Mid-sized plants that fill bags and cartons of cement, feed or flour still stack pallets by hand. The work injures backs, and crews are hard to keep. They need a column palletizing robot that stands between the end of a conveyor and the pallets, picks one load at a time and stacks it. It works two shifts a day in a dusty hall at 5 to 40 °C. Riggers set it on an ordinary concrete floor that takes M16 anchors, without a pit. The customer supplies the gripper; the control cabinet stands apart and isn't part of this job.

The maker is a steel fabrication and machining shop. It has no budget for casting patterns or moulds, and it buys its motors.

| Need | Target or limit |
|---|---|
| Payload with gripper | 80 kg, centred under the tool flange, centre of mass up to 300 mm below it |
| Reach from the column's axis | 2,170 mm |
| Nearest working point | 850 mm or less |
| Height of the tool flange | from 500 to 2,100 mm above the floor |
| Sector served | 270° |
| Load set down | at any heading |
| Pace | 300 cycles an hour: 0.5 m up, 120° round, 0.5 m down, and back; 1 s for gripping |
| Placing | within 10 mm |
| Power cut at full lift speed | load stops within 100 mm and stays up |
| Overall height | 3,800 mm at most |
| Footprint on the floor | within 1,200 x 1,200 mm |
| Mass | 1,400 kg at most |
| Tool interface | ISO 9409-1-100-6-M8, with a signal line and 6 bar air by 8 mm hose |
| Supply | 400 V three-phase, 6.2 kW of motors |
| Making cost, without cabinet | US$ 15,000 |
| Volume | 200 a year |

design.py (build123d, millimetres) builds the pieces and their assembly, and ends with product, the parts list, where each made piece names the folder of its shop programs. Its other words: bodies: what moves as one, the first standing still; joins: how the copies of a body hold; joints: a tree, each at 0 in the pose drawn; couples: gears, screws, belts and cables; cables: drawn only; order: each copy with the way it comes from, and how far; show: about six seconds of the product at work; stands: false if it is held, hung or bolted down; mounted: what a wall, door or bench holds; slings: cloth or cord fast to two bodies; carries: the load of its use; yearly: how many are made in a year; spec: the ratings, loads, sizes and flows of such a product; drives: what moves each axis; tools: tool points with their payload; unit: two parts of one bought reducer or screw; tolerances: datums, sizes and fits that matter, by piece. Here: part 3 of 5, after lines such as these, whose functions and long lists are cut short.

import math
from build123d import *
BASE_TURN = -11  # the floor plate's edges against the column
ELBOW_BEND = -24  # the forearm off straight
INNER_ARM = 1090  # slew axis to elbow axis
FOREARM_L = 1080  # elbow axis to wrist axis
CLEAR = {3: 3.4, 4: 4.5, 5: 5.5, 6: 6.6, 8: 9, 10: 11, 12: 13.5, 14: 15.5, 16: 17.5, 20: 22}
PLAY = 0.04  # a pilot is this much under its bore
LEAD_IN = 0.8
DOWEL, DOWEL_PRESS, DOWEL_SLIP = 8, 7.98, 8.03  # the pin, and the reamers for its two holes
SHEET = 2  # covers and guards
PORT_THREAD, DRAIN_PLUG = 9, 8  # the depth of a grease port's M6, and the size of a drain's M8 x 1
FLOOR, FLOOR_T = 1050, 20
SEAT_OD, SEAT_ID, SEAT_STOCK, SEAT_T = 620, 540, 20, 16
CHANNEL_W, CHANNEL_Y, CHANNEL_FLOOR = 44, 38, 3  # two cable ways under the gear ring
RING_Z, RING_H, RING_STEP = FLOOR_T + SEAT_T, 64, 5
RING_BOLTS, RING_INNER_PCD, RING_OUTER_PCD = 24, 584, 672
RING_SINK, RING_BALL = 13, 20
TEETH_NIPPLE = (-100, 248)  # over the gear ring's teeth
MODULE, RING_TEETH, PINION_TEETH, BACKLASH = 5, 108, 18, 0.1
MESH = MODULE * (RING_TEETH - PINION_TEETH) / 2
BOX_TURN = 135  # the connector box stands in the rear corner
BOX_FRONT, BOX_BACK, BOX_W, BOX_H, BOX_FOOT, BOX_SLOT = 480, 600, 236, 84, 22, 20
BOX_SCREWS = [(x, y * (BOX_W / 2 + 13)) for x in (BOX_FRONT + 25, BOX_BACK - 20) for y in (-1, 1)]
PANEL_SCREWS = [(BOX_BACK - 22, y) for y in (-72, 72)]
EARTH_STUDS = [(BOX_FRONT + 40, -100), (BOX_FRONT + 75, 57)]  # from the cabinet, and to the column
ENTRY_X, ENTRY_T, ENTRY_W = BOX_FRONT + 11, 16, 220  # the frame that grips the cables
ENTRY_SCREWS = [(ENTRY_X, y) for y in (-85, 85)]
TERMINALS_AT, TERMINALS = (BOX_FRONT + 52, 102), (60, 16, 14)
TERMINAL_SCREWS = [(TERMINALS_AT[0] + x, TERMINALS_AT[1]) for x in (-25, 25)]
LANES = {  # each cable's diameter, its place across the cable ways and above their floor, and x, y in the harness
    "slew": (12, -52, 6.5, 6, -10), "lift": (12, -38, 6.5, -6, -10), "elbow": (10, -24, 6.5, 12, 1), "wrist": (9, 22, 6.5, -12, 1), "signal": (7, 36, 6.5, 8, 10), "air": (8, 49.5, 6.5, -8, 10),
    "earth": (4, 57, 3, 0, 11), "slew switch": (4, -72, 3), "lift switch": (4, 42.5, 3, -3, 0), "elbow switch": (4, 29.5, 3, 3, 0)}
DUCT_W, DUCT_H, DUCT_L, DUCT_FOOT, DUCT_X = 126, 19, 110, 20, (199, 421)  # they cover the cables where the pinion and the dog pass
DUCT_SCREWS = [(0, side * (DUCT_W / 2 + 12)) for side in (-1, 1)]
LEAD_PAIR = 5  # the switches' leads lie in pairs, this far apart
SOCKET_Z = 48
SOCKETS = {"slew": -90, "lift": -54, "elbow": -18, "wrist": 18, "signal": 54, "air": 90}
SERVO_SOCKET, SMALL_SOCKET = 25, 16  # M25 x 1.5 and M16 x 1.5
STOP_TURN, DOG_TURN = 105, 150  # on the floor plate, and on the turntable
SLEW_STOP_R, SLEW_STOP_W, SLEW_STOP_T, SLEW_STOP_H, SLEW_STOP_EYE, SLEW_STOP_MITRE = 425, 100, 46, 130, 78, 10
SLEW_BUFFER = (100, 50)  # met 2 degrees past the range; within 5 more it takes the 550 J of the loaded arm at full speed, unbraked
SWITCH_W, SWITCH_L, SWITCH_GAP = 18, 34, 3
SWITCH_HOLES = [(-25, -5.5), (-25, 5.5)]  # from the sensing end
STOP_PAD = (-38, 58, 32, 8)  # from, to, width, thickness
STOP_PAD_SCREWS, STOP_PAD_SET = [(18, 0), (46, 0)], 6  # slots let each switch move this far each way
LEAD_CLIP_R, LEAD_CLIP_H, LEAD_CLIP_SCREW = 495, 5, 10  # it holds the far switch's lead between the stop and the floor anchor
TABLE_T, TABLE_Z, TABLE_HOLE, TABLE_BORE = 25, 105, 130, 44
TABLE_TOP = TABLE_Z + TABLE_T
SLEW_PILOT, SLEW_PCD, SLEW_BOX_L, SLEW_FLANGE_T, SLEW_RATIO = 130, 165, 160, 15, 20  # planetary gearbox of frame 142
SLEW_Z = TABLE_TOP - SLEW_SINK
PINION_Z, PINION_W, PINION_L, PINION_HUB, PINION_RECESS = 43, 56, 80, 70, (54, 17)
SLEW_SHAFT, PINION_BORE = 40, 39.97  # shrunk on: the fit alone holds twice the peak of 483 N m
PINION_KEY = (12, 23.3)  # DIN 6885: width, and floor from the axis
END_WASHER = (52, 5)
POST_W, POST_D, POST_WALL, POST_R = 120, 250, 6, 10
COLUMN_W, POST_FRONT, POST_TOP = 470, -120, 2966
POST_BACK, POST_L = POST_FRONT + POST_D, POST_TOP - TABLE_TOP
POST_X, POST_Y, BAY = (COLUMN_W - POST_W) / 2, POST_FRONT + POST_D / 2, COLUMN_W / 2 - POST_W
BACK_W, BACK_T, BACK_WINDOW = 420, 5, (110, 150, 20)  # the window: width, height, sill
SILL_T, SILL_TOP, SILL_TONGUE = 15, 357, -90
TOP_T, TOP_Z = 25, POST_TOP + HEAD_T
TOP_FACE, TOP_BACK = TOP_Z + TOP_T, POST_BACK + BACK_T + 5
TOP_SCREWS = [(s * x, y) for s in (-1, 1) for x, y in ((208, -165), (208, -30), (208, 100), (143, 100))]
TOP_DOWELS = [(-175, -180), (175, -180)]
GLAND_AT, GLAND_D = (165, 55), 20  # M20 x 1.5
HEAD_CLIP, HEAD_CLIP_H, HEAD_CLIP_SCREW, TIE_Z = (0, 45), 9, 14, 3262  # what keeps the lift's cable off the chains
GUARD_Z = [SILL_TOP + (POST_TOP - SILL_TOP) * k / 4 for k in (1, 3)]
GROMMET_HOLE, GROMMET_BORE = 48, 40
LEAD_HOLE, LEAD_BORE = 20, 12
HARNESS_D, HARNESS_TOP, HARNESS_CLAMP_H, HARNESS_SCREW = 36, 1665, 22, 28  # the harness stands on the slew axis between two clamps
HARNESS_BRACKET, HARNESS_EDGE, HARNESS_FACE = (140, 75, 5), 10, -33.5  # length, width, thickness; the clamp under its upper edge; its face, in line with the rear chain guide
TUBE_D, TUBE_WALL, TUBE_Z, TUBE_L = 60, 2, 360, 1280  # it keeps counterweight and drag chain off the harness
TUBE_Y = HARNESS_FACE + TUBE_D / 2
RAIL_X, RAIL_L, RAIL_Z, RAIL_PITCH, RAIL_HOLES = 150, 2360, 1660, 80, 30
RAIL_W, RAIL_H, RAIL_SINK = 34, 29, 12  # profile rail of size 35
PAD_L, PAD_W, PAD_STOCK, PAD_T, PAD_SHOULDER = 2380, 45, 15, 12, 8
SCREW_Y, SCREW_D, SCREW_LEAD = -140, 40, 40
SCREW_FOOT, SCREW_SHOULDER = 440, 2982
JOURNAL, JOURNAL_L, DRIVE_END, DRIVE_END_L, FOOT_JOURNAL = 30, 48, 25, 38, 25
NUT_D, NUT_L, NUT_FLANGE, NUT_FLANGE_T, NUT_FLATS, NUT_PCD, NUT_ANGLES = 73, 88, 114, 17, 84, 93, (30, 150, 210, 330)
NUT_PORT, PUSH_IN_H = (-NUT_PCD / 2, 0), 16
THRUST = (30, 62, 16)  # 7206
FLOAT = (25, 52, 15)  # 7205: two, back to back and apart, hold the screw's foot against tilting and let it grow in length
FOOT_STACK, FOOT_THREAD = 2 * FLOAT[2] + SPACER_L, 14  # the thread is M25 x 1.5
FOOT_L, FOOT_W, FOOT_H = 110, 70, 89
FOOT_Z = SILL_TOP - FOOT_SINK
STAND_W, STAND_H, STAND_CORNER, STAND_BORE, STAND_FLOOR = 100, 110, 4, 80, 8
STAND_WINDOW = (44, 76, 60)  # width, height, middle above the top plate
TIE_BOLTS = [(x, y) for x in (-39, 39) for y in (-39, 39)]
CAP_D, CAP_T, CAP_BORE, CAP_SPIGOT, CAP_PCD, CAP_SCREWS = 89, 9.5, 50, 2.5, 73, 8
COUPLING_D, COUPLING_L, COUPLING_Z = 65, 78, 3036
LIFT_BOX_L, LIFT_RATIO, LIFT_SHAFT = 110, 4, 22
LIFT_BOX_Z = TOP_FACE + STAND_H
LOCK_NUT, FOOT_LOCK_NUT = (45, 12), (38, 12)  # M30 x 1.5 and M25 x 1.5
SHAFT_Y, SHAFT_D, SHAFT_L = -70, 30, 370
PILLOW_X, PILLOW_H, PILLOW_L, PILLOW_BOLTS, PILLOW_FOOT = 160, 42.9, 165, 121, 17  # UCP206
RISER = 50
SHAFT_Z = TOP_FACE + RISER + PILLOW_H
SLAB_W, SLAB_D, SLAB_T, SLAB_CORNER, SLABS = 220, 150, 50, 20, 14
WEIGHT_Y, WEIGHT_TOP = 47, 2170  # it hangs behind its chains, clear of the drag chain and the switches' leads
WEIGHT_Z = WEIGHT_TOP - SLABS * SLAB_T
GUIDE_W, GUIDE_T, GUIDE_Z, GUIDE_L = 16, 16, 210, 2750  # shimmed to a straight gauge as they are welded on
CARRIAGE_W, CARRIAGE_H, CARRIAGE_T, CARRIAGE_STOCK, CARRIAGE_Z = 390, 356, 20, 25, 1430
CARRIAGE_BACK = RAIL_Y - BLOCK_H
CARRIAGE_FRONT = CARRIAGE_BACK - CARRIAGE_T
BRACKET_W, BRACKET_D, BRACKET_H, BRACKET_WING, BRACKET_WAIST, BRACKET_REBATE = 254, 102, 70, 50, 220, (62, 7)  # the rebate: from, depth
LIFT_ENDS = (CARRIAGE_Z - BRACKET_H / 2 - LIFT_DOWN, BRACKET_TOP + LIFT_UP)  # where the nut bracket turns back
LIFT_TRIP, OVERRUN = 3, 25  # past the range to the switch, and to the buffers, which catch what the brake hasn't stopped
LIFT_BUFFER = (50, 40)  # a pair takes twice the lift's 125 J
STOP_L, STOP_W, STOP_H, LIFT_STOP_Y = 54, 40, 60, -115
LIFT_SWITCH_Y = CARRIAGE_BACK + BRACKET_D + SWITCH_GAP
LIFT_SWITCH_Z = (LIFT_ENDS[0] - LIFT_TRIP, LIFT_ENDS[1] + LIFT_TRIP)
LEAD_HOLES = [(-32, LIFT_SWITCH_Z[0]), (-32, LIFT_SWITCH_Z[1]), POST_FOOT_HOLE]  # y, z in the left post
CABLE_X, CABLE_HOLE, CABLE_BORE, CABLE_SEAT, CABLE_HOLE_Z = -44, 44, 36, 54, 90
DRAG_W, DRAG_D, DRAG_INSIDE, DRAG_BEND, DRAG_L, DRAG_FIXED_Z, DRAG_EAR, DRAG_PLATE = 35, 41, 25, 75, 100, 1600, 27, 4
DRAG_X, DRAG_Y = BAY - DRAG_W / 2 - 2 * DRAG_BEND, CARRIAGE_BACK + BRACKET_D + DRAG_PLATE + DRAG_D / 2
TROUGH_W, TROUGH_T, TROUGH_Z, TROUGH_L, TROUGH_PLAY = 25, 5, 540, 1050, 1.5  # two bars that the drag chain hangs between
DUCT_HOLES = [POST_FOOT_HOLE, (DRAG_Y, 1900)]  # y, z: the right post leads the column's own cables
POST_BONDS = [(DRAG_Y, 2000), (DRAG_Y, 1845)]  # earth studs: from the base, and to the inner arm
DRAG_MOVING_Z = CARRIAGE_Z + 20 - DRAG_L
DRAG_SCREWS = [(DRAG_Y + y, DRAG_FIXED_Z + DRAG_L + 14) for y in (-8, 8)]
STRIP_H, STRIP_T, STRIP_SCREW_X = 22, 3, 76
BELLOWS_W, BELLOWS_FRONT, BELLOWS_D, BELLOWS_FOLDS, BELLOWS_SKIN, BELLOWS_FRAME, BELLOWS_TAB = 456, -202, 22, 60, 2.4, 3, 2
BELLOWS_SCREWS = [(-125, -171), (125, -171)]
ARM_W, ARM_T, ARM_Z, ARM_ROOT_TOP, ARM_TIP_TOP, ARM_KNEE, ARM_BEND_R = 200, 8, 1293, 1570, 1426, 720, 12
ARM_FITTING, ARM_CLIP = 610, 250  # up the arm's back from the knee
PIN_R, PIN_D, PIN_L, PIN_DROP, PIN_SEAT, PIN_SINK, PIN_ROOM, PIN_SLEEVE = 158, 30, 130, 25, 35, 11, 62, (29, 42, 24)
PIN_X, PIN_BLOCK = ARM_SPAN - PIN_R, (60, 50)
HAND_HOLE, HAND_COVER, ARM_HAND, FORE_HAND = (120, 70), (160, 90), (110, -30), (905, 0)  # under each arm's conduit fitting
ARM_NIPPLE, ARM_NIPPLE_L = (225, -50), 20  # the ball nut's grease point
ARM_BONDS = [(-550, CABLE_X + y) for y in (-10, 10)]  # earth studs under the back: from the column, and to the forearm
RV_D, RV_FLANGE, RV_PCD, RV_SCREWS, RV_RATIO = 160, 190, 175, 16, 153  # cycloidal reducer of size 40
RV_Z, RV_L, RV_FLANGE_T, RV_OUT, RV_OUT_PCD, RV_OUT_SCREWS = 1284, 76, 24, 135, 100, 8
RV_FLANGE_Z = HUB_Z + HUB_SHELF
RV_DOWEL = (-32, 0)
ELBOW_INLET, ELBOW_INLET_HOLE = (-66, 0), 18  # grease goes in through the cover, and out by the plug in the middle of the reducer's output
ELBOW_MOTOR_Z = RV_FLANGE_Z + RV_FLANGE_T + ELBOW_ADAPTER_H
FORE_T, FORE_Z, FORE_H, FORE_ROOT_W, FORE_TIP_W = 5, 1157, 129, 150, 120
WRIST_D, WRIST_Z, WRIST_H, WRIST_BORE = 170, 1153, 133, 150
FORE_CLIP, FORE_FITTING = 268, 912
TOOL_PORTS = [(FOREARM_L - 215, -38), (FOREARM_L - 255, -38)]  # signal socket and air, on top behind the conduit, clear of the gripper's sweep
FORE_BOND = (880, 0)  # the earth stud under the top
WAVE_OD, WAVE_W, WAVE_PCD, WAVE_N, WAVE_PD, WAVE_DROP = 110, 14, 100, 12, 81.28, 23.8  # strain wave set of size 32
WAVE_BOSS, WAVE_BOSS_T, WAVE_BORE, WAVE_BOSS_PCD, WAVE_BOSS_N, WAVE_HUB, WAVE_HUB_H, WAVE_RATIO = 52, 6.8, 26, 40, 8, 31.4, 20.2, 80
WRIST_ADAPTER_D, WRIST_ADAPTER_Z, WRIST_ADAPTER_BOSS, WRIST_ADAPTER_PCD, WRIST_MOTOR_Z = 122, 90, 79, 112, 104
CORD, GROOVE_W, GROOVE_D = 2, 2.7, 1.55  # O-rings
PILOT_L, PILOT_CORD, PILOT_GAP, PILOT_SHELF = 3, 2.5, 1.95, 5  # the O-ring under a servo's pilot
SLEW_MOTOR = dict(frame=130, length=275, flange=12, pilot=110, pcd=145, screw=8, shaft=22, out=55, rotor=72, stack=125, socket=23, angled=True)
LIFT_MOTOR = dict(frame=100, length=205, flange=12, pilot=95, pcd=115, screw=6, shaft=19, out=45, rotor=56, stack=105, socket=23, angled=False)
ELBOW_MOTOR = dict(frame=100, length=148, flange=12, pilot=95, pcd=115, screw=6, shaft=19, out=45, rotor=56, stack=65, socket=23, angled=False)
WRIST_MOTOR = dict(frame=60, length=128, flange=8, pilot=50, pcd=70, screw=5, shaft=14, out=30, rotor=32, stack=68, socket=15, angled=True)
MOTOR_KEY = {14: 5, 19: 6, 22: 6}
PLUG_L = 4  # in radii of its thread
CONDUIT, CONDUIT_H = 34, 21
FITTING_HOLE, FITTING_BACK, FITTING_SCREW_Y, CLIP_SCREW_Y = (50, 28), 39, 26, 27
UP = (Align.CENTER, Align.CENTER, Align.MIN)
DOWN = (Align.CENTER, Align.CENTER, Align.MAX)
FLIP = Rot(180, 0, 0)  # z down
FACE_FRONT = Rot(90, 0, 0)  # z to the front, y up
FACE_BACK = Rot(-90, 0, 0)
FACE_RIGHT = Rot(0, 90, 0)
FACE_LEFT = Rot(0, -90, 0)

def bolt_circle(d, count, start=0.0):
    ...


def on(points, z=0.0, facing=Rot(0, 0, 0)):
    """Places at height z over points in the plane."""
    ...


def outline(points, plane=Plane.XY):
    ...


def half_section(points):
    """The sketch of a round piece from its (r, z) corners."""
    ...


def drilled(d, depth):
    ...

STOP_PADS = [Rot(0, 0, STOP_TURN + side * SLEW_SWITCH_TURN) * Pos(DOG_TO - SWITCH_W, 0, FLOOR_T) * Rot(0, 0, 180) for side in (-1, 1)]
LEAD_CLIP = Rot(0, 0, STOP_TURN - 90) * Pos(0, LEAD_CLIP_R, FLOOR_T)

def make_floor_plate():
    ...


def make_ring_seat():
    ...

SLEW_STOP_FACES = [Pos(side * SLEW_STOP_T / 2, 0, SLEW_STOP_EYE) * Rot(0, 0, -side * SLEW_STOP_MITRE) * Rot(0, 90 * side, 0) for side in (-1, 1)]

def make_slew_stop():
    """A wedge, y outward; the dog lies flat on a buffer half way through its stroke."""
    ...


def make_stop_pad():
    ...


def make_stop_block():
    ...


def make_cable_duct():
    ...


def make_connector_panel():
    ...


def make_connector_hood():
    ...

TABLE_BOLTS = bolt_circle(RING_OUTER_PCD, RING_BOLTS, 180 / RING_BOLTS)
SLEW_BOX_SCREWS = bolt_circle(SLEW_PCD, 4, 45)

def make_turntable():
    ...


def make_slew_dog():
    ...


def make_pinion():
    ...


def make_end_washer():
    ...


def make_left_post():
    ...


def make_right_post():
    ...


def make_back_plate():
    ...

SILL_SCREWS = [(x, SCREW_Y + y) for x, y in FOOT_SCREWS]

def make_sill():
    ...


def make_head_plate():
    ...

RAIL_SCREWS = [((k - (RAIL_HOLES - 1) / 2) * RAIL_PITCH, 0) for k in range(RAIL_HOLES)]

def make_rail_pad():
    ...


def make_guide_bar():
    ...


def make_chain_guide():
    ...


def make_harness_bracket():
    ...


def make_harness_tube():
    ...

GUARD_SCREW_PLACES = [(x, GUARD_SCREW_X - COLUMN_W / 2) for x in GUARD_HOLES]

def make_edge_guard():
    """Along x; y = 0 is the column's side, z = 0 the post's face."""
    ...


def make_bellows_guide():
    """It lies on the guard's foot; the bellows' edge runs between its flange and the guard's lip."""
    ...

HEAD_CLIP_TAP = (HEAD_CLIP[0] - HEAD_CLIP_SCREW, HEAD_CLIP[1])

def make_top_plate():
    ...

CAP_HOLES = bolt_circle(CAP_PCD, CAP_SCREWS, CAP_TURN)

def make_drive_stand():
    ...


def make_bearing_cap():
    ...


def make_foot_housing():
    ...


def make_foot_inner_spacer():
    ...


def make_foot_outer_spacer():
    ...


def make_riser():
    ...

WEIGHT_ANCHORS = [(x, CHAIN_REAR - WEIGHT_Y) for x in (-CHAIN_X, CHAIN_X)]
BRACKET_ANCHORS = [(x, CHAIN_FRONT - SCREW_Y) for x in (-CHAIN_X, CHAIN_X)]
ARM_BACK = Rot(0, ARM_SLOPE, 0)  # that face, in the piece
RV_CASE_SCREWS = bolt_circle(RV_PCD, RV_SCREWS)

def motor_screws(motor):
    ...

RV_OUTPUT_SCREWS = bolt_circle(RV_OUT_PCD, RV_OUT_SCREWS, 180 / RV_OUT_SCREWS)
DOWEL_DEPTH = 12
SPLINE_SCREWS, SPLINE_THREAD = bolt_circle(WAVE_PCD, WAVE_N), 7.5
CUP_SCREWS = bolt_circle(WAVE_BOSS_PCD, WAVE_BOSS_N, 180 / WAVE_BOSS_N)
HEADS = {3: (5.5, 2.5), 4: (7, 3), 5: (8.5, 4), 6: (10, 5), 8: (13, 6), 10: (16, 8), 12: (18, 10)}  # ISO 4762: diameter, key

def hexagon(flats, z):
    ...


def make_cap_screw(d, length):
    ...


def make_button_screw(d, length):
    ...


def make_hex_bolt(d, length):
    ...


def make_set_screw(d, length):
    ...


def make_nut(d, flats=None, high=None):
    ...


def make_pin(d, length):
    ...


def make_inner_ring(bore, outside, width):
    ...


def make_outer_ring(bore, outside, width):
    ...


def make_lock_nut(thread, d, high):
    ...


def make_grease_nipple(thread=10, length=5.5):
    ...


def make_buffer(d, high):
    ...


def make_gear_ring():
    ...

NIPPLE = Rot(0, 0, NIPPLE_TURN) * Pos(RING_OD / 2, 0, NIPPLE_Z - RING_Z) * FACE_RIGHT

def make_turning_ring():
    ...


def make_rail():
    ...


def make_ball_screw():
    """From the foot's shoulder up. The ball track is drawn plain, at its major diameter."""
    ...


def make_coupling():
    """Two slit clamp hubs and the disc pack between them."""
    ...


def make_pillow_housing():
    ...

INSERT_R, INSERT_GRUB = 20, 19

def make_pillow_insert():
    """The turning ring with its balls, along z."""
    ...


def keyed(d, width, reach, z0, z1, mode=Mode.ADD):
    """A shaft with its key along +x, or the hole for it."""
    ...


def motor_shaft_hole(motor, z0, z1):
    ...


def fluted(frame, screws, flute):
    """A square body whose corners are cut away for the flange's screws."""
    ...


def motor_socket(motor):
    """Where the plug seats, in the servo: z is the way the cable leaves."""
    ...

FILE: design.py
def make_servo_case(motor):
    """The flange's face is z = 0 and the socket lies on +x: flange, stator, rear shield with the brake's room, and encoder cap."""
    frame, length, cap, s = motor["frame"], motor["length"], 0.1 * motor["length"], motor["socket"]
    body = fluted(frame, motor_screws(motor), HEADS[motor["screw"]][0] + 4)
    with BuildPart() as case:
        with BuildSketch():
            RectangleRounded(frame, frame, frame / 8)
            with Locations(*motor_screws(motor)):
                Circle(CLEAR[motor["screw"]] / 2, mode=Mode.SUBTRACT)
        extrude(amount=motor["flange"])
        revolve(half_section([(0, -PILOT_L), ((motor["pilot"] - PLAY) / 2, -PILOT_L, 0.5), ((motor["pilot"] - PLAY) / 2, 0), (0, 0)]), Axis.Z)
        extrude(Pos(0, 0, motor["flange"]) * body, length - cap - motor["flange"])
        for z in (motor["flange"] + 8, motor["flange"] + 12 + motor["stack"]):  # seams of the end shields
            with BuildSketch(Plane.XY.offset(z)):
                Rectangle(frame + 2, frame + 2)
                Rectangle(frame - 1.6, frame - 1.6, mode=Mode.SUBTRACT)
            extrude(amount=1, mode=Mode.SUBTRACT)
        with BuildSketch(Plane.XY.offset(length - cap)) as lid:
            Rectangle(frame - 3, frame - 3)
            chamfer(lid.vertices(), 0.27 * frame)
        extrude(amount=cap)
        chamfer(case.edges().group_by(Axis.Z)[-1], frame / 30)
        with Locations((frame / 2 - 4, 0, length - s - 6)):
            Box(s + 13 if motor["angled"] else 14, s + 4, s + 4, align=(Align.MIN, Align.CENTER, Align.CENTER))
        with Locations(motor_socket(motor)):
            Cylinder(s / 2, 10, align=UP)
        revolve(half_section(rotor_section(motor, 0.05, 0.5, -PILOT_L)), Axis.Z, mode=Mode.SUBTRACT)
    return case.part


def rotor_section(motor, play, gap, start):
    """Journal, magnets, rear journal, and the discs of brake and encoder."""
    shaft, r, z0 = motor["shaft"] / 2 + 1 + play, motor["rotor"] / 2 + gap, motor["flange"] + 10
    z1, disc = z0 + motor["stack"], motor["length"] - 16
    discs = [corner for z in ((z1 + disc) / 2, disc) for corner in ((shaft, z - gap), (0.7 * r, z - gap), (0.7 * r, z + 3 + gap), (shaft, z + 3 + gap))]
    return [(0, start), (shaft, start), (shaft, z0 - play), (r, z0 - play), (r, z1 + play), (shaft, z1 + play), *discs[:-1], (0, disc + 3 + gap)]


def make_servo_rotor(motor):
    key = MOTOR_KEY[motor["shaft"]]
    with BuildPart() as rotor:
        revolve(half_section(rotor_section(motor, 0, 0, -min(10, motor["out"] / 3) + 0.2)), Axis.Z)
        keyed(motor["shaft"], key, motor["shaft"] / 2 + 0.4 * key, -motor["out"], -7)
        with Locations(Pos(0, 0, -motor["out"]) * FLIP):
            drilled(key, 14)  # the end thread
    return rotor.part


def make_plug(motor):
    s = motor["socket"] / 2
    with BuildPart() as plug:
        revolve(half_section([(s, 0), (s + 2.5, 0, 0.5), (s + 2.5, 1.3 * s, 0.5), (s + 0.5, 1.3 * s), (s + 0.5, 3 * s), (0.7 * s, PLUG_L * s), (0, PLUG_L * s), (0, 10), (s, 10)]), Axis.Z)
    return plug.part


def carrier_section(length, shaft, r, play):
    """The output of a planetary gearbox: its journal, and the carrier with the planets."""
    return [(0, -4), (shaft / 2 + 5 + play, -4), (shaft / 2 + 5 + play, 0.25 * length - play), (r + 10 * play, 0.25 * length - play), (r + 10 * play, 0.55 * length + play), (0, 0.55 * length + play)]


def sun_section(length, motor, play):
    hub = motor["shaft"] / 2 + 8 + play
    return [(0, 0.35 * length), (8, 0.35 * length), (8, 0.55 * length + 1), (hub, 0.55 * length + 1), (hub, 0.7 * length - play), (hub + 6, 0.7 * length - play), (hub + 6, 0.8 * length + play), (hub, 0.8 * length + play), (hub, length - 10), (0, length - 10)]


def gearbox_inside(length, shaft, r, motor):
    """Cuts the room of carrier and sun, and the motor's seat."""
    revolve(half_section(carrier_section(length, shaft, r, 0.05)), Axis.Z, mode=Mode.SUBTRACT)
    revolve(half_section(sun_section(length, motor, 0.05)), Axis.Z, mode=Mode.SUBTRACT)
    with Locations((0, 0, length)):
        drilled(motor["pilot"], 4)
        drilled(motor["shaft"] + 16.1, 0.45 * length)


SLEW_MOTOR_TURN = 225  # so that a driver passes it to the gearbox's screws

def make_slew_gearbox():
    frame = SLEW_MOTOR["frame"]
    with BuildPart() as case:
        with BuildSketch():
            RectangleRounded(142, 142, 14)
            with Locations(*SLEW_BOX_SCREWS):
                Circle(CLEAR[10] / 2, mode=Mode.SUBTRACT)
        extrude(amount=SLEW_FLANGE_T)
        revolve(half_section([(0, -4), ((SLEW_PILOT - PLAY) / 2, -4, LEAD_IN), ((SLEW_PILOT - PLAY) / 2, 0), (frame / 2 - 1, 0), (frame / 2 - 1, SLEW_BOX_L), (0, SLEW_BOX_L)]), Axis.Z)
        with BuildSketch(Plane.XY.offset(SLEW_BOX_L)):
            RectangleRounded(frame, frame, frame / 8, rotation=SLEW_MOTOR_TURN)
        extrude(amount=-30)
        with Locations(*on(bolt_circle(SLEW_MOTOR["pcd"], 4), SLEW_BOX_L)):
            drilled(8, 18)  # M8
        gearbox_inside(SLEW_BOX_L, SLEW_SHAFT, 50, SLEW_MOTOR)
    return case.part


SLEW_SHAFT_END, SLEW_SHOULDER = PINION_Z + PINION_RECESS[1] + 1 - SLEW_Z, PINION_Z + PINION_L - SLEW_Z


def make_slew_output():
    with BuildPart() as output:
        revolve(half_section(carrier_section(SLEW_BOX_L, SLEW_SHAFT, 50, 0)), Axis.Z)
        Cylinder(SLEW_SHAFT / 2 + 5, -SLEW_SHOULDER, align=DOWN)
        keyed(SLEW_SHAFT, PINION_KEY[0], PINION_KEY[1] - 0.3, SLEW_SHAFT_END, SLEW_SHOULDER)
        with Locations(Pos(0, 0, SLEW_SHAFT_END) * FLIP):
            drilled(12, 28)  # M12
        with Locations((0, 0, 0.55 * SLEW_BOX_L)):
            drilled(17, 0.2 * SLEW_BOX_L + 1)
    return output.part


def make_sun(length, motor):
    with BuildPart() as sun:
        revolve(half_section(sun_section(length, motor, 0)), Axis.Z)
        motor_shaft_hole(motor, length - motor["out"] - 1, length)
    return sun.part


def make_lift_gearbox():
    with BuildPart() as case:
        with BuildSketch():
            RectangleRounded(STAND_W, STAND_W, STAND_CORNER)
        extrude(amount=LIFT_BOX_L)
        with BuildSketch(Plane.XY.offset(LIFT_BOX_L - 30)):  # neck under the motor's flange
            Rectangle(STAND_W + 2, STAND_W + 2)
            RectangleRounded(STAND_W - 12, STAND_W - 12, 20, mode=Mode.SUBTRACT)
        extrude(amount=12, mode=Mode.SUBTRACT)
        with PolarLocations(STAND_W / 2, 4):  # sunk panels between the corner posts
            with Locations((0, 0, 8)):
                Box(6, STAND_WINDOW[0], LIFT_BOX_L - 38, align=UP, mode=Mode.SUBTRACT)
        revolve(half_section([(0, -4), ((STAND_BORE - PLAY) / 2, -4, LEAD_IN), ((STAND_BORE - PLAY) / 2, 0), (0, 0)]), Axis.Z)
        with Locations(*on(TIE_BOLTS, 0, FLIP)):
            drilled(8, 18)  # M8
        with Locations(*on(motor_screws(LIFT_MOTOR), LIFT_BOX_L)):
            drilled(6, 16)  # M6
        gearbox_inside(LIFT_BOX_L, LIFT_SHAFT, 36, LIFT_MOTOR)
    return case.part


def make_lift_output():
    with BuildPart() as output:
        revolve(half_section(carrier_section(LIFT_BOX_L, LIFT_SHAFT, 36, 0)), Axis.Z)
        revolve(half_section([(0, -45), (LIFT_SHAFT / 2, -45, LEAD_IN), (LIFT_SHAFT / 2, 0), (0, 0)]), Axis.Z)
        with Locations((0, 0, 0.55 * LIFT_BOX_L)):
            drilled(17, 0.2 * LIFT_BOX_L + 1)
    return output.part


RV_SHELF, RV_GROOVE = RV_FLANGE_Z - RV_Z, RV_L - 12
RV_RACES = (22, RV_L - 14)


def make_reducer_case():
    """The pin housing, from the output face up."""
    r, bore, top = (RV_D - PLAY) / 2, RV_OUT / 2 + 0.3, RV_SHELF + RV_FLANGE_T
    with BuildPart() as case:
        revolve(half_section([(bore, 8), (r, 8, LEAD_IN), (r, RV_SHELF), (RV_FLANGE / 2, RV_SHELF, 0.5), (RV_FLANGE / 2, top, 0.5), (r, top), (r, RV_GROOVE), (RV_D / 2 - GROOVE_D, RV_GROOVE),
                              (RV_D / 2 - GROOVE_D, RV_GROOVE + GROOVE_W), (r, RV_GROOVE + GROOVE_W), (r, RV_L, LEAD_IN), (bore, RV_L)]), Axis.Z)
        with Locations(*[(0, 0, z) for z in RV_RACES]):
            Torus(RV_OUT / 2, 5.05, mode=Mode.SUBTRACT)
        with Locations(*on(RV_CASE_SCREWS, top)):
            drilled(CLEAR[8], RV_FLANGE_T)
    return case.part


def make_reducer_output():
    """The carrier with its two main bearings, cycloid discs, cranks and planets, drawn as one."""
    r = (RV_OUT - PLAY) / 2
    with BuildPart() as carrier:
        revolve(half_section([(0, 0), (r, 0, LEAD_IN), (r, 31), (r - 12, 31), (r - 12, 32), (r, 32), (r, 41.5), (r - 12, 41.5), (r - 12, 42.5), (r, 42.5), (r, 52), (r - 12, 52), (r - 12, 53), (r, 53), (r, RV_L),
                              (17, RV_L), (17, 36), (12.5, 36), (12.5, 6), (0, 6)]), Axis.Z)
        with Locations(*[(0, 0, z) for z in RV_RACES]):
            Torus(RV_OUT / 2, 5)
        with Locations(*on(RV_OUTPUT_SCREWS, 0, FLIP)):
            drilled(12, 24)  # M12
        with Locations(*on([RV_DOWEL], 0, FLIP)):
            drilled(DOWEL_PRESS, DOWEL_DEPTH)
        with Locations(FLIP):
            drilled(DRAIN_PLUG, 6)
    return carrier.part


INPUT_GEAR_END = -84


def make_input_gear():
    """From the motor's face down."""
    with BuildPart() as gear:
        revolve(half_section([(CLEAR[6] / 2, INPUT_GEAR_END), (12, INPUT_GEAR_END, 0.5), (12, INPUT_GEAR_END + 14), (9, INPUT_GEAR_END + 14), (9, -53), (16, -53), (16, -9.8), (CLEAR[6] / 2, -9.8)]), Axis.Z)
        motor_shaft_hole(ELBOW_MOTOR, -ELBOW_MOTOR["out"] - 1, 0)
    return gear.part


def make_circular_spline():
    with BuildPart() as ring:  # the fine teeth are drawn as smooth faces
        revolve(half_section([(0.501 * WAVE_PD, 0), ((WAVE_OD - 0.02) / 2, 0, 1), ((WAVE_OD - 0.02) / 2, WAVE_W, 1), (0.501 * WAVE_PD, WAVE_W)]), Axis.Z)
        with Locations(*on(SPLINE_SCREWS, WAVE_W)):
            drilled(CLEAR[5], WAVE_W)
    return ring.part


def make_flexspline():
    r, t, low, boss = 0.4965 * WAVE_PD, 1, -WAVE_DROP, WAVE_BOSS / 2
    with BuildPart() as cup:
        revolve(half_section([(WAVE_BORE / 2, low), (boss, low), (boss, low + t / 2), (r - 4 * t, low + t / 2), (r - t / 2, low + 4 * t), (r - t / 2, -t), (r, 0), (r, WAVE_W), (r - 1.5 * t, WAVE_W),
                              (r - 1.5 * t, low + 4.5 * t), (r - 4.5 * t, low + 1.5 * t), (boss, low + 1.5 * t), (boss, low + WAVE_BOSS_T), (WAVE_BORE / 2, low + WAVE_BOSS_T)]), Axis.Z)
        with Locations(*on(CUP_SCREWS, low + WAVE_BOSS_T)):
            drilled(CLEAR[8], WAVE_BOSS_T)
    return cup.part


def make_wave_generator():
    ball, middle = 0.07 * WAVE_PD, 0.41 * WAVE_PD
    with BuildPart() as plug:  # its ellipse of a few tenths isn't drawn
        Cylinder(0.475 * WAVE_PD, WAVE_W - 0.3, align=UP)
        with BuildSketch(Plane.XY.offset(WAVE_W)):
            Circle(middle + 0.4 * ball)
            Circle(middle - 0.4 * ball, mode=Mode.SUBTRACT)
        extrude(amount=-WAVE_W / 2, mode=Mode.SUBTRACT)
        with Locations(*on(bolt_circle(2 * middle, 23), WAVE_W / 2)):
            Sphere(ball / 2)
        Cylinder(WAVE_HUB / 2, WAVE_HUB_H + 0.2, align=UP)
        motor_shaft_hole(WRIST_MOTOR, 0, WAVE_HUB_H + 1)
    return plug.part


# ================================================================ bought units: covers and electrics
def bellows(length, way):
    """From its frame on the column (z = 0) to its tab on the carriage, upward (1) or downward (-1)."""
    back, step = BELLOWS_FRONT + BELLOWS_D, (length - BELLOWS_FRAME) / BELLOWS_FOLDS / 2
    pleats = [(BELLOWS_FRONT if k % 2 else back - BELLOWS_SKIN, BELLOWS_FRAME / 2 + k * step) for k in range(2 * BELLOWS_FOLDS + 1)]
    tab, lip = CARRIAGE_FRONT - BELLOWS_TAB, BELLOWS_SCREWS[0][1] + 7
    with BuildPart() as cover:
        for corners, width in ((pleats + [(y + BELLOWS_SKIN, z) for y, z in pleats[::-1]], BELLOWS_W),
                               ([(BELLOWS_FRONT, 0), (back, 0), (back, BELLOWS_FRAME), (BELLOWS_FRONT, BELLOWS_FRAME)], BELLOWS_W),
                               ([(back, length - BELLOWS_FRAME), (back, length), (CARRIAGE_FRONT, length), (CARRIAGE_FRONT, length + STRIP_H), (tab, length + STRIP_H), (tab, length - BELLOWS_FRAME)], CARRIAGE_W)):
            extrude(outline([(y, way * z) for y, z in corners], Plane.YZ), width / 2, both=True)
        for x, y in BELLOWS_SCREWS:  # two ears on the frame
            with Locations((x, (back + lip) / 2, way * BELLOWS_FRAME / 2)):
                Box(24, lip - back, BELLOWS_FRAME)
            with Locations((x, y, 0)):
                Cylinder(CLEAR[5] / 2, 3 * BELLOWS_FRAME, mode=Mode.SUBTRACT)
        with Locations(*[Pos(x, tab, way * (length + STRIP_H / 2)) * FACE_FRONT for x in (-STRIP_SCREW_X, STRIP_SCREW_X)]):
            drilled(CLEAR[8], BELLOWS_TAB)
    return cover.part


def make_upper_bellows():
    return bellows(POST_TOP - CARRIAGE_Z - CARRIAGE_H / 2, -1)


def make_lower_bellows():
    return bellows(CARRIAGE_Z - CARRIAGE_H / 2 - SILL_TOP, 1)


def drag_chain_end(moving):
    """The end bracket and first links of the drag chain, upright; the links between the ends are drawn as a cable."""
    with BuildPart() as end:
        Box(DRAG_W, DRAG_D, DRAG_L, align=UP)
        for z in (25, 55):
            with Locations((-DRAG_W / 2, 0, z), (DRAG_W / 2, 0, z)):
                Box(12, DRAG_INSIDE, 18, mode=Mode.SUBTRACT)  # windows between the cross bars
        Box(DRAG_INSIDE, DRAG_INSIDE, DRAG_L, align=UP, mode=Mode.SUBTRACT)
        if moving:
            face, z = CARRIAGE_BACK + BRACKET_D - DRAG_Y, CARRIAGE_Z - DRAG_MOVING_Z
            with Locations((0, face, z)):
                Box(2 * DRAG_EAR + 12, DRAG_PLATE, 30, align=(Align.CENTER, Align.MIN, Align.CENTER))
            with Locations(*[Pos(x, face + DRAG_PLATE, z) * FACE_BACK for x in (-DRAG_EAR, DRAG_EAR)]):
                drilled(CLEAR[5], DRAG_PLATE)
        else:
            with Locations((DRAG_W / 2, 0, DRAG_L)):
                Box(3, DRAG_D, 24, align=(Align.MAX, Align.CENTER, Align.MIN))
            with Locations(*[Pos(DRAG_W / 2 - 3, y - DRAG_Y, z - DRAG_FIXED_Z) * FACE_LEFT for y, z in DRAG_SCREWS]):
                drilled(CLEAR[5], 3)
    return end.part


def make_conduit_fitting():
    """A flanged bend that takes the conduit from +x and leads its cables down through the plate."""
    bend, r = 60, CONDUIT / 2 + 3
    with BuildPart() as fitting:
        with BuildSketch(Plane.YZ):
            with Locations((0, CONDUIT_H)):
                Circle(r)
        revolve(axis=Axis((0, 0, CONDUIT_H - bend), (0, -1, 0)), revolution_arc=75)
        with Locations(Pos(0, 0, CONDUIT_H) * FACE_RIGHT):
            Cylinder(r, 20, align=UP)
        split(bisect_by=Plane.XY)
        with BuildSketch():
            with Locations((-FITTING_BACK, 0)):
                RectangleRounded(70, 2 * FITTING_SCREW_Y + 12, 12)
        extrude(amount=3)
        with BuildSketch(Plane.YZ):
            with Locations((0, CONDUIT_H)):
                Circle(FITTING_HOLE[1] / 2)
        revolve(axis=Axis((0, 0, CONDUIT_H - bend), (0, -1, 0)), revolution_arc=75, mode=Mode.SUBTRACT)
        with Locations(Pos(20, 0, CONDUIT_H) * FACE_RIGHT):
            drilled(CONDUIT + 0.5, 20)
        with Locations(*on([(-FITTING_BACK, y) for y in (-FITTING_SCREW_Y, FITTING_SCREW_Y)], 3)):
            drilled(CLEAR[5], 3)
    return fitting.part


def make_clip(d, high, screw):
    """A P-clip round a cable that runs along x."""
    with BuildPart() as clip:
        with BuildSketch(Plane.YZ):
            with Locations((0, high)):
                Circle(d / 2 + 2.5)
            Rectangle(screw + 6, 3, align=(Align.MIN, Align.MIN))
            with Locations((0, high)):
                Circle(d / 2 + 0.3, mode=Mode.SUBTRACT)
        extrude(amount=6, both=True)
        with Locations((0, screw, 3)):
            drilled(CLEAR[5], 3)
    return clip.part


HARNESS_NUT = 7  # the height of a harness clamp's foot with its nut


def make_harness_clamp():
    with BuildPart() as clamp:
        add(make_clip(HARNESS_D, HARNESS_CLAMP_H, HARNESS_SCREW))
        with Locations((0, HARNESS_SCREW, HARNESS_NUT)):
            Box(8, 8, HARNESS_NUT, align=DOWN)
            drilled(5, HARNESS_NUT)  # M5
    return clamp.part


def make_tube_bush():
    r, bore = TUBE_D / 2, TUBE_D / 2 - TUBE_WALL
    with BuildPart() as bush:
        revolve(half_section([(bore - 1.5, -12, 0.5), (bore, -12, 0.5), (bore, 0), (r, 0), (r, 3, 1), (bore - 1.5, 3, 1.5)]), Axis.Z)
    return bush.part


def make_blind_grommet():
    r = ELBOW_INLET_HOLE / 2
    with BuildPart() as grommet:
        revolve(half_section([(0, 1.5), (r + 2.5, 1.5, 1), (r + 2.5, 0), (r, 0), (r, -SHEET), (r + 0.6, -SHEET), (r - 1, -SHEET - 3), (r - 3, -SHEET - 3), (r - 3, 0), (0, 0)]), Axis.Z)
    return grommet.part


TIED_CABLE = (-(LIFT_MOTOR["frame"] + LANES["lift"][0]) / 2, -20)


def make_cable_tie():
    """Round the lift motor and its cable."""
    frame, r = LIFT_MOTOR["frame"], LANES["lift"][0] / 2
    with BuildPart() as tie:
        with BuildSketch():
            for grown, mode in ((1.3, Mode.ADD), (0, Mode.SUBTRACT)):
                RectangleRounded(frame + 2 * grown, frame + 2 * grown, frame / 12 + grown, mode=mode)
                with Locations((TIED_CABLE[0] + r / 2, TIED_CABLE[1])):
                    SlotCenterToCenter(r, 2 * (r + grown), mode=mode)
        extrude(amount=2.4, both=True)
    return tie.part


def make_entry_frame():
    """Its split rubber inserts grip each cable."""
    with BuildPart() as frame:
        with Locations((ENTRY_X, 0, 0)):
            Box(ENTRY_T, ENTRY_W, BOX_SLOT, align=UP)
        for name, (d, lane, high, *_) in LANES.items():
            with Locations(*[Pos(ENTRY_X + ENTRY_T / 2, lane, CHANNEL_FLOOR + high + k * LEAD_PAIR) * FACE_RIGHT for k in range(1 + ("switch" in name))]):
                drilled(d, ENTRY_T)
        with Locations(*on(ENTRY_SCREWS, BOX_SLOT)):
            drilled(CLEAR[6], BOX_SLOT)
    return frame.part


def make_terminal_strip():
    with BuildPart() as strip:
        with Locations(TERMINALS_AT):
            Box(*TERMINALS, align=UP)
        with Locations((*TERMINALS_AT, TERMINALS[2])):
            with GridLocations(3.5, 1, 12, 1):
                Box(2, 5, 2, align=DOWN, mode=Mode.SUBTRACT)  # the clamps' levers
        with Locations(*on(TERMINAL_SCREWS, TERMINALS[2])):
            drilled(CLEAR[4], TERMINALS[2])
    return strip.part


def make_grommet(hole, bore, wall):
    """It is pushed in from z = 0; its tapered lip springs out behind the wall."""
    r = hole / 2
    with BuildPart() as grommet:
        revolve(half_section([(bore / 2, -2.5, 1), (r + 3, -2.5, 1), (r + 3, 0), (r, 0), (r, wall), (r + 0.6, wall), (r - 1.5, wall + 4), (bore / 2, wall + 4, 1)]), Axis.Z)
    return grommet.part


def make_centre_bush():
    """It keeps the cables off the turntable's edge. No hand passes beside them, and the pinion lies about 150 from its bore."""
    r, bore = TABLE_HOLE / 2, TABLE_BORE / 2
    with BuildPart() as bush:
        revolve(half_section([(bore, TABLE_T + 2.5, 1), (r + 3, TABLE_T + 2.5, 1), (r + 3, TABLE_T), (r, TABLE_T), (r, 0), (r + 2, 0), (r - 1, -5), (r - 4, -5), (r - 4, TABLE_T - 2), (bore, TABLE_T - 2, 1)]), Axis.Z)
    return bush.part


def make_gland():
    with BuildPart() as gland:
        revolve(half_section([(0, -8), (GLAND_D / 2, -8, 0.5), (GLAND_D / 2, 0), (10.5, 0), (10.5, 24, 2), (0, 24)]), Axis.Z)
        extrude(hexagon(24, 0), 4)
        extrude(hexagon(24, 9), 10)
        Hole(6.2)
    return gland.part


def make_panel_socket(thread, front):
    """A socket or bulkhead fitting that goes in from outside; z = 0 is the panel's face."""
    with BuildPart() as socket:
        revolve(half_section([(0, -12), (thread / 2, -12, 0.5), (thread / 2, 0), (thread / 2 - 1, 0), (thread / 2 - 1, front, 0.5), (thread / 2 - 3, front), (thread / 2 - 3, 3), (0, 3)]), Axis.Z)
        extrude(hexagon(thread + 3, 0), 2.5)
        with Locations((thread / 2 - 3, 0, 3)):
            Box(2, 2, front - 4, align=UP)  # the key
    return socket.part


def make_air_fitting():
    with BuildPart() as fitting:
        revolve(half_section([(3, -12), (SMALL_SOCKET / 2, -12, 0.5), (SMALL_SOCKET / 2, 0), (7, 0), (7, 11, 0.5), (4, 11), (4, 0), (3, 0)]), Axis.Z)
        extrude(hexagon(SMALL_SOCKET + 3, 0), 4)
        with Locations((0, 0, 11)):
            drilled(8, 11)
    return fitting.part


def make_block_switch():
    """The origin is under its sensing end: the lift's kind senses along +x, the slew's upward."""
    with BuildPart() as switch:
        Box(SWITCH_L, SWITCH_W, SWITCH_W, align=(Align.MAX, Align.CENTER, Align.MIN))
        chamfer(switch.edges().filter_by(Axis.X), 0.8)
        with Locations(*on(SWITCH_HOLES, SWITCH_W)):
            drilled(CLEAR[3], SWITCH_W)
    return switch.part


def make_barrel_switch():
    with BuildPart() as switch:
        revolve(half_section([(0, 0), (9, 0, 0.5), (9, 40, 1), (4, 40), (3, 48), (0, 48)]), Axis.Z)
    return switch.part


def make_ring_terminal():
    with BuildPart() as terminal:
        with BuildSketch():
            Circle(6)
            Rectangle(14, 5, align=(Align.MIN, Align.CENTER))
            Circle(3.2, mode=Mode.SUBTRACT)
        extrude(amount=1)
        with Locations(Pos(10, 0, 2.8) * FACE_RIGHT):
            Cylinder(2.8, 10, align=UP)
    return terminal.part


# ================================================================ places
BASE = Rot(0, 0, BASE_TURN)
BOX = BASE * Rot(0, 0, BOX_TURN) * Pos(0, 0, FLOOR_T)
RING = BOX * Pos(0, 0, SEAT_T)
DUCTS = [BOX * Pos(x, 0) for x in DUCT_X]
SLEW_STOP = BASE * Rot(0, 0, STOP_TURN - 90) * Pos(0, SLEW_STOP_R, FLOOR_T)
SLEW_SWITCHES = [BASE * at * Pos(0, 0, STOP_PAD[3]) for at in STOP_PADS]
HARNESS_RISE = HARNESS_BRACKET[1] - HARNESS_EDGE
HARNESS_ENDS = [BOX * Rot(0, 0, -90) * Pos(0, 0, HARNESS_RISE), Pos(0, HARNESS_FACE + HARNESS_CLAMP_H, HARNESS_TOP)]
HARNESS_BRACKETS = [at * Pos(0, -HARNESS_CLAMP_H) * FACE_BACK for at in HARNESS_ENDS] + [Pos(0, HARNESS_FACE, TUBE_Z + HARNESS_RISE) * FACE_BACK]
SLEW_DRIVE = Pos(0, MESH, SLEW_Z)
PINION_TURN = 90 + (BASE_TURN + BOX_TURN - 90) % (360 / RING_TEETH) * RING_TEETH / PINION_TEETH  # a tooth in the gear ring's gap
PINION = Pos(0, MESH, PINION_Z) * Rot(0, 0, PINION_TURN)
SLEW_SERVO = SLEW_DRIVE * Pos(0, 0, SLEW_BOX_L) * Rot(0, 0, SLEW_MOTOR_TURN)
RAILS = [Pos(side * RAIL_X, POST_FRONT, RAIL_Z) * FACE_FRONT * Rot(0, 0, -90 * side) for side in (-1, 1)]
GUARDS = [Pos(side * COLUMN_W / 2, POST_FRONT, z) * FACE_FRONT * Rot(0, 0, -90 * side) for side in (-1, 1) for z in GUARD_Z]
LIFT_STOPS = [Pos(side * (BAY - STOP_L / 2), LIFT_STOP_Y, z) * facing * Pos(0, 0, -OVERRUN - LIFT_BUFFER[1]) for z, facing in zip(LIFT_ENDS, (Pos(), FLIP)) for side in (-1, 1)]
LIFT_SWITCHES = [Pos(-BAY, LIFT_SWITCH_Y, z) * FACE_RIGHT * Rot(0, 0, -90) for z in LIFT_SWITCH_Z]
SCREW = Pos(0, SCREW_Y, 0)
LIFT_BOX = SCREW * Pos(0, 0, LIFT_BOX_Z)
LIFT_SERVO = LIFT_BOX * Pos(0, 0, LIFT_BOX_L) * Rot(0, 0, -90)
CAP = SCREW * Pos(0, 0, SCREW_SHOULDER - CAP_T - CAP_SPIGOT)
THRUST_RINGS = [SCREW * Pos(0, 0, SCREW_SHOULDER + k * THRUST[2]) for k in range(2)]
FOOT_RINGS = [SCREW * Pos(0, 0, SCREW_FOOT - drop) for drop in (FLOAT[2], FOOT_STACK)]
SHAFT_ENDS = [Pos(0, SHAFT_Y, SHAFT_Z) * Rot(0, 0, turn) * FACE_LEFT for turn in (0, 180)]  # z outward, x up
PILLOWS = [Pos(x, SHAFT_Y, TOP_FACE) * Rot(0, 0, 90) for x in (-PILLOW_X, PILLOW_X)]
WEIGHT = Pos(0, WEIGHT_Y, WEIGHT_Z)
WEIGHT_FACES = [WEIGHT * Rot(0, 180, 0), WEIGHT * Pos(0, 0, SLABS * SLAB_T)]  # z outward
BRACKET = SCREW * Pos(0, 0, CARRIAGE_Z - BRACKET_H / 2)
ANCHOR_SEATS = on(BRACKET_ANCHORS, BRACKET_H), on(WEIGHT_ANCHORS)
CHAIN_ANCHORS = [BRACKET * at for at in ANCHOR_SEATS[0]] + [WEIGHT_FACES[1] * at for at in ANCHOR_SEATS[1]]
CARRIAGE = Pos(0, CARRIAGE_BACK, CARRIAGE_Z) * FACE_FRONT
ARM = Pos(0, CARRIAGE_FRONT, ARM_Z) * Rot(0, 0, -90)  # x along the inner arm
KNEE = ARM * Pos(ARM_KNEE, 0, ARM_TIP_TOP - ARM_Z)
ELBOW = Pos(0, -INNER_ARM, 0)
ELBOW_SERVO = ELBOW * Pos(0, 0, ELBOW_MOTOR_Z) * Rot(0, 0, 90)
FOREARM = ELBOW * Rot(0, 0, ELBOW_BEND - 90)
FORE_TOP = FOREARM * Pos(0, 0, FORE_Z + FORE_H)
WRIST = FOREARM * Pos(FOREARM_L, 0, WRIST_Z)
WRIST_SERVO = WRIST * Pos(0, 0, WRIST_MOTOR_Z) * Rot(0, 0, 180)
FITTINGS = [KNEE * ARM_BACK * Pos(-ARM_FITTING, CABLE_X), FORE_TOP * Pos(FORE_FITTING, 0) * Rot(0, 0, 180)]
CLIPS = [KNEE * ARM_BACK * Pos(-ARM_CLIP, CABLE_X), FORE_TOP * Pos(FORE_CLIP, 0) * Rot(0, 0, 180)]
STOP_PIN = ARM * Pos(PIN_X, 0, -PIN_DROP)
HAND_COVERS = [ARM * Pos(*ARM_HAND) * FLIP, FOREARM * Pos(*FORE_HAND, FORE_Z) * FLIP]
NUT_FITTING, NUT_NIPPLE = BRACKET * Pos(*NUT_PORT, BRACKET_H + NUT_FLANGE_T), ARM * Pos(*ARM_NIPPLE) * FLIP
SOCKET = {name: BOX * Pos(BOX_BACK, y, SOCKET_Z) * FACE_RIGHT for name, y in SOCKETS.items()}
SERVOS = {"slew": (SLEW_SERVO, SLEW_MOTOR), "lift": (LIFT_SERVO, LIFT_MOTOR), "elbow": (ELBOW_SERVO, ELBOW_MOTOR), "wrist": (WRIST_SERVO, WRIST_MOTOR)}
PLUG = {name: at * motor_socket(motor) for name, (at, motor) in SERVOS.items()}
EARTHS = [BOX * at * Rot(0, 0, turn) for at, turn in zip(on(EARTH_STUDS), (0, 180))]
BONDS = ([Pos(BAY, y, z) * FACE_LEFT * Rot(0, 0, 180) for y, z in POST_BONDS] + [KNEE * ARM_BACK * at for at in on(ARM_BONDS, -ARM_T, Rot(0, 180, 0))]
         + [FORE_TOP * Pos(*FORE_BOND, -FORE_T) * FLIP])
LIFT_CLIP = Pos(*HEAD_CLIP, TOP_FACE) * Rot(0, 0, 90)
TOOL_PORT = [FORE_TOP * at for at in on(TOOL_PORTS)]


def copies(piece, frame, places):
    return [frame * at * piece for at in places]


def each(piece, frames, places=(Pos(),)):
    return [frame * at * piece for frame in frames for at in places]


if __name__ == "__main__":
    block_switch, switch_screw, small_nipple, drain_plug = make_block_switch(), make_cap_screw(3, 25), make_grease_nipple(6), make_set_screw(DRAIN_PLUG, DRAIN_PLUG)
    cover_screw, fitting_screw = make_button_screw(4, 10), make_button_screw(5, 8)
    assembly = Compound(children=[
        Pos(0, 0, POST_TOP) * make_upper_bellows(),  # Upper bellows-1
        Pos(0, 0, SILL_TOP) * make_lower_bellows(),  # Lower bellows-1
        BASE * make_floor_plate(),  # Floor plate-1
        BOX * make_ring_seat(),  # Ring seat-1
        SLEW_STOP * make_slew_stop(),  # Slew stop-1
        *copies(make_buffer(*SLEW_BUFFER), SLEW_STOP, SLEW_STOP_FACES),  # Slew buffer
        *copies(make_stop_pad(), BASE, STOP_PADS),  # Stop pad
        *each(make_cap_screw(6, 16), SLEW_SWITCHES, on(STOP_PAD_SCREWS)),  # Stop pad screw
        *each(block_switch, SLEW_SWITCHES),  # Slew limit switch
        *each(switch_screw, SLEW_SWITCHES, on(SWITCH_HOLES, SWITCH_W)),  # Slew switch screw
        BASE * LEAD_CLIP * make_clip(LANES["slew switch"][0], LEAD_CLIP_H, LEAD_CLIP_SCREW),  # Lead clip-1
        BASE * LEAD_CLIP * Pos(0, LEAD_CLIP_SCREW, 3) * make_button_screw(5, 12),  # Lead clip screw-1
        *each(make_cable_duct(), DUCTS),  # Cable duct
        *each(make_cap_screw(6, 12), DUCTS, on(DUCT_SCREWS, SHEET)),  # Duct screw
        *each(make_harness_bracket(), HARNESS_BRACKETS),  # Harness bracket
        *each(make_harness_clamp(), HARNESS_BRACKETS[:2], [Rot(0, 0, -90)]),  # Harness clamp
        *each(make_button_screw(5, 12), HARNESS_BRACKETS[:2], [Pos(HARNESS_SCREW, 0, -HARNESS_BRACKET[2]) * FLIP]),  # Harness clamp screw
        RING * make_gear_ring(),  # Slewing ring gear-1

        *copies(make_cap_screw(12, 65), RING, on(bolt_circle(RING_INNER_PCD, RING_BOLTS), RING_H - RING_SINK)),  # Gear ring screw
        BOX * make_connector_panel(),  # Connector panel-1
        BOX * make_connector_hood(),  # Connector hood-1
        *copies(make_cap_screw(6, 12), BOX, on(PANEL_SCREWS + BOX_SCREWS, SHEET)),  # Box screw
        BOX * make_entry_frame(),  # Entry frame-1
        *copies(make_cap_screw(6, 30), BOX, on(ENTRY_SCREWS, BOX_SLOT)),  # Entry frame screw
        BOX * make_terminal_strip(),  # Terminal strip-1
        *copies(make_cap_screw(4, 20), BOX, on(TERMINAL_SCREWS, TERMINALS[2])),  # Terminal strip screw
        *each(make_ring_terminal(), EARTHS),  # Earth terminal
        *each(make_cap_screw(6, 10), EARTHS, [Pos(0, 0, 1)]),  # Earth screw
        *each(make_ring_terminal(), BONDS),  # Bonding terminal
        *each(make_button_screw(6, 8), BONDS, [Pos(0, 0, 1)]),  # Bonding screw
        *each(make_panel_socket(SERVO_SOCKET, 20), [SOCKET[name] for name in SERVOS]),  # Servo socket
        *each(make_nut(SERVO_SOCKET, 30, 3.5), [SOCKET[name] for name in SERVOS], [Pos(0, 0, -SHEET) * FLIP]),  # Servo socket nut
        *each(make_panel_socket(SMALL_SOCKET, 12), [SOCKET["signal"], TOOL_PORT[0]]),  # Signal socket
        *each(make_air_fitting(), [SOCKET["air"], TOOL_PORT[1]]),  # Air fitting
        *each(make_nut(SMALL_SOCKET, 19, 2.8), [SOCKET["signal"], SOCKET["air"]], [Pos(0, 0, -SHEET) * FLIP]),  # Small socket nut

        Pos(0, 0, RING_Z) * make_turning_ring(),  # Slewing ring outer-1
        *each(make_grease_nipple(), [Pos(0, 0, RING_Z) * NIPPLE, Pos(*TEETH_NIPPLE, TABLE_TOP)]),  # Grease nipple
        Pos(0, 0, TABLE_Z) * make_turntable(),  # Turntable-1
        *copies(make_hex_bolt(12, 45), Pos(), on(TABLE_BOLTS, TABLE_TOP)),  # Turntable bolt
        Rot(0, 0, DOG_TURN) * FACE_FRONT * make_slew_dog(),  # Slew dog-1
        SLEW_DRIVE * make_slew_gearbox(),  # Slew gearbox case-1
        SLEW_DRIVE * Rot(0, 0, PINION_TURN) * make_slew_output(),  # Slew gearbox output-1
        SLEW_DRIVE * Rot(0, 0, SLEW_MOTOR_TURN) * make_sun(SLEW_BOX_L, SLEW_MOTOR),  # Slew gearbox input-1
        *copies(make_cap_screw(10, 30), SLEW_DRIVE, on(SLEW_BOX_SCREWS, SLEW_FLANGE_T)),  # Slew gearbox screw
        PINION * make_pinion(),  # Pinion-1
        PINION * Pos(0, 0, PINION_RECESS[1] - END_WASHER[1]) * make_end_washer(),  # End washer-1
        PINION * Pos(0, 0, PINION_RECESS[1] - END_WASHER[1]) * FLIP * make_cap_screw(12, 30),  # Pinion screw, thread lock-1
        SLEW_SERVO * make_servo_case(SLEW_MOTOR),  # Slew motor stator-1
        SLEW_SERVO * make_servo_rotor(SLEW_MOTOR),  # Slew motor rotor-1
        *copies(make_cap_screw(8, 25), SLEW_SERVO, on(motor_screws(SLEW_MOTOR), SLEW_MOTOR["flange"])),  # Slew motor screw
        *each(make_plug(LIFT_MOTOR), [PLUG["slew"], PLUG["lift"], PLUG["elbow"]]),  # Motor plug

        Pos(-POST_X, POST_Y, TABLE_TOP) * make_left_post(),  # Left post-1
        Pos(POST_X, POST_Y, TABLE_TOP) * make_right_post(),  # Right post-1
        Pos(0, POST_BACK + BACK_T, TABLE_TOP) * FACE_FRONT * Rot(0, 0, 90) * make_back_plate(),  # Back plate-1
        Pos(0, 0, SILL_TOP - SILL_T) * make_sill(),  # Sill-1
        Pos(0, 0, POST_TOP) * make_head_plate(),  # Head plate-1
        *each(make_rail_pad(), RAILS),  # Rail pad
        *copies(make_guide_bar(), Pos(0, WEIGHT_Y, GUIDE_Z), [Pos(side * (BAY - GUIDE_T / 2), 0) for side in (-1, 1)]),  # Guide bar
        *copies(make_chain_guide(), Pos(BAY - TROUGH_W / 2, DRAG_Y, TROUGH_Z), [Pos(0, side * ((DRAG_D + TROUGH_T) / 2 + TROUGH_PLAY)) for side in (-1, 1)]),  # Chain guide
        *each(make_stop_block(), LIFT_STOPS),  # Stop block
        Pos(0, TUBE_Y, TUBE_Z) * make_harness_tube(),  # Harness tube-1
        *copies(make_tube_bush(), Pos(0, TUBE_Y, TUBE_Z), [FLIP, Pos(0, 0, TUBE_L)]),  # Tube bush
        *each(make_rail(), RAILS, [Pos(0, 0, PAD_T)]),  # Rail
        *each(make_cap_screw(8, 25), RAILS, on(RAIL_SCREWS, PAD_T + RAIL_H - RAIL_SINK)),  # Rail screw
        *each(make_edge_guard(), GUARDS),  # Edge guard
        *each(make_bellows_guide(), GUARDS),  # Bellows guide
        *each(make_button_screw(5, 10), GUARDS, on(GUARD_SCREW_PLACES, 2 * SHEET)),  # Guard screw
        *each(make_buffer(*LIFT_BUFFER), LIFT_STOPS),  # Lift buffer
        *each(block_switch, LIFT_SWITCHES),  # Lift limit switch
        *each(switch_screw, LIFT_SWITCHES, on(SWITCH_HOLES, SWITCH_W)),  # Lift switch screw
        *each(make_grommet(GROMMET_HOLE, GROMMET_BORE, POST_WALL), [Pos(BAY, y, z) * FACE_RIGHT for y, z in DUCT_HOLES]),  # Grommet
        *each(make_grommet(LEAD_HOLE, LEAD_BORE, POST_WALL), [Pos(-BAY, y, z) * FACE_LEFT for y, z in LEAD_HOLES]),  # Lead grommet
        Pos(0, 0, TABLE_Z) * make_centre_bush(),  # Centre bush-1
        Pos(BAY - DRAG_W / 2, DRAG_Y, DRAG_FIXED_Z) * drag_chain_end(False),  # Drag chain fixed end-1
        *copies(fitting_screw, Pos(), [Pos(BAY - 3, y, z) * FACE_LEFT for y, z in DRAG_SCREWS]),  # Fixed end screw
        SCREW * Pos(0, 0, FOOT_Z) * make_foot_housing(),  # Foot housing-1
        *copies(make_cap_screw(8, 100), Pos(), on(SILL_SCREWS, FOOT_Z + FOOT_H)),  # Foot housing screw
        *copies(make_button_screw(5, 12), Pos(), on(BELLOWS_SCREWS, SILL_TOP + BELLOWS_FRAME) + on(BELLOWS_SCREWS, POST_TOP - BELLOWS_FRAME, FLIP)),  # Bellows screw, thread lock

        Pos(0, 0, TOP_Z) * make_top_plate(),  # Top plate-1
        *copies(make_cap_screw(12, 45), Pos(), on(TOP_SCREWS, TOP_FACE)),  # Top plate screw
        *copies(make_pin(DOWEL, 40), Pos(), on(TOP_DOWELS, TOP_FACE - 40)),  # Top plate dowel
        Pos(*GLAND_AT, TOP_FACE) * make_gland(),  # Cable gland-1
        LIFT_CLIP * make_clip(LANES["lift"][0], HEAD_CLIP_H, HEAD_CLIP_SCREW),  # Cable clip-1
        Pos(*HEAD_CLIP_TAP, TOP_FACE + 3) * make_button_screw(5, 12),  # Cable clip screw-1
        SCREW * Pos(0, 0, TIE_Z) * make_cable_tie(),  # Cable tie-1
        SCREW * Pos(0, 0, TOP_FACE) * make_drive_stand(),  # Drive stand-1
        *each(make_outer_ring(*THRUST), THRUST_RINGS),  # Thrust bearing outer ring
        *each(make_inner_ring(*THRUST), THRUST_RINGS),  # Thrust bearing inner ring
        CAP * make_bearing_cap(),  # Bearing cap-1
        *copies(make_cap_screw(5, 20), CAP, on(CAP_HOLES, 0, FLIP)),  # Bearing cap screw
        SCREW * Pos(0, 0, SCREW_FOOT) * make_ball_screw(),  # Ball screw-1
        SCREW * Pos(0, 0, SCREW_SHOULDER + 2 * THRUST[2]) * make_lock_nut(JOURNAL, *LOCK_NUT),  # Lock nut-1
        *each(make_outer_ring(*FLOAT), FOOT_RINGS),  # Foot bearing outer ring
        *each(make_inner_ring(*FLOAT), FOOT_RINGS),  # Foot bearing inner ring
        FOOT_RINGS[1] * Pos(0, 0, FLOAT[2]) * make_foot_inner_spacer(),  # Foot inner spacer-1
        FOOT_RINGS[1] * Pos(0, 0, FLOAT[2]) * make_foot_outer_spacer(),  # Foot outer spacer-1
        FOOT_RINGS[1] * FLIP * make_lock_nut(FOOT_JOURNAL, *FOOT_LOCK_NUT),  # Foot lock nut-1
        SCREW * Pos(0, 0, COUPLING_Z) * make_coupling(),  # Coupling-1
        LIFT_BOX * make_lift_gearbox(),  # Lift gearbox case-1
        LIFT_BOX * make_lift_output(),  # Lift gearbox output-1
        LIFT_BOX * Rot(0, 0, -90) * make_sun(LIFT_BOX_L, LIFT_MOTOR),  # Lift gearbox input-1
        *copies(make_cap_screw(8, 150), SCREW, on(TIE_BOLTS, TOP_Z, FLIP)),  # Tie bolt
        LIFT_SERVO * make_servo_case(LIFT_MOTOR),  # Lift motor stator-1
        LIFT_SERVO * make_servo_rotor(LIFT_MOTOR),  # Lift motor rotor-1
        *copies(make_cap_screw(6, 25), LIFT_SERVO, on(motor_screws(LIFT_MOTOR), LIFT_MOTOR["flange"])),  # Lift motor screw

        *each(make_riser(), PILLOWS),  # Riser
        *each(make_pillow_housing(), PILLOWS, [Pos(0, 0, RISER)]),  # Pillow block housing
        *each(make_pillow_insert(), SHAFT_ENDS, [Pos(0, 0, PILLOW_X)]),  # Pillow block inner ring
        *each(make_set_screw(6, 5), SHAFT_ENDS, [Pos(SHAFT_D / 2 + 5, 0, PILLOW_X + INSERT_GRUB) * FACE_RIGHT]),  # Pillow block set screw
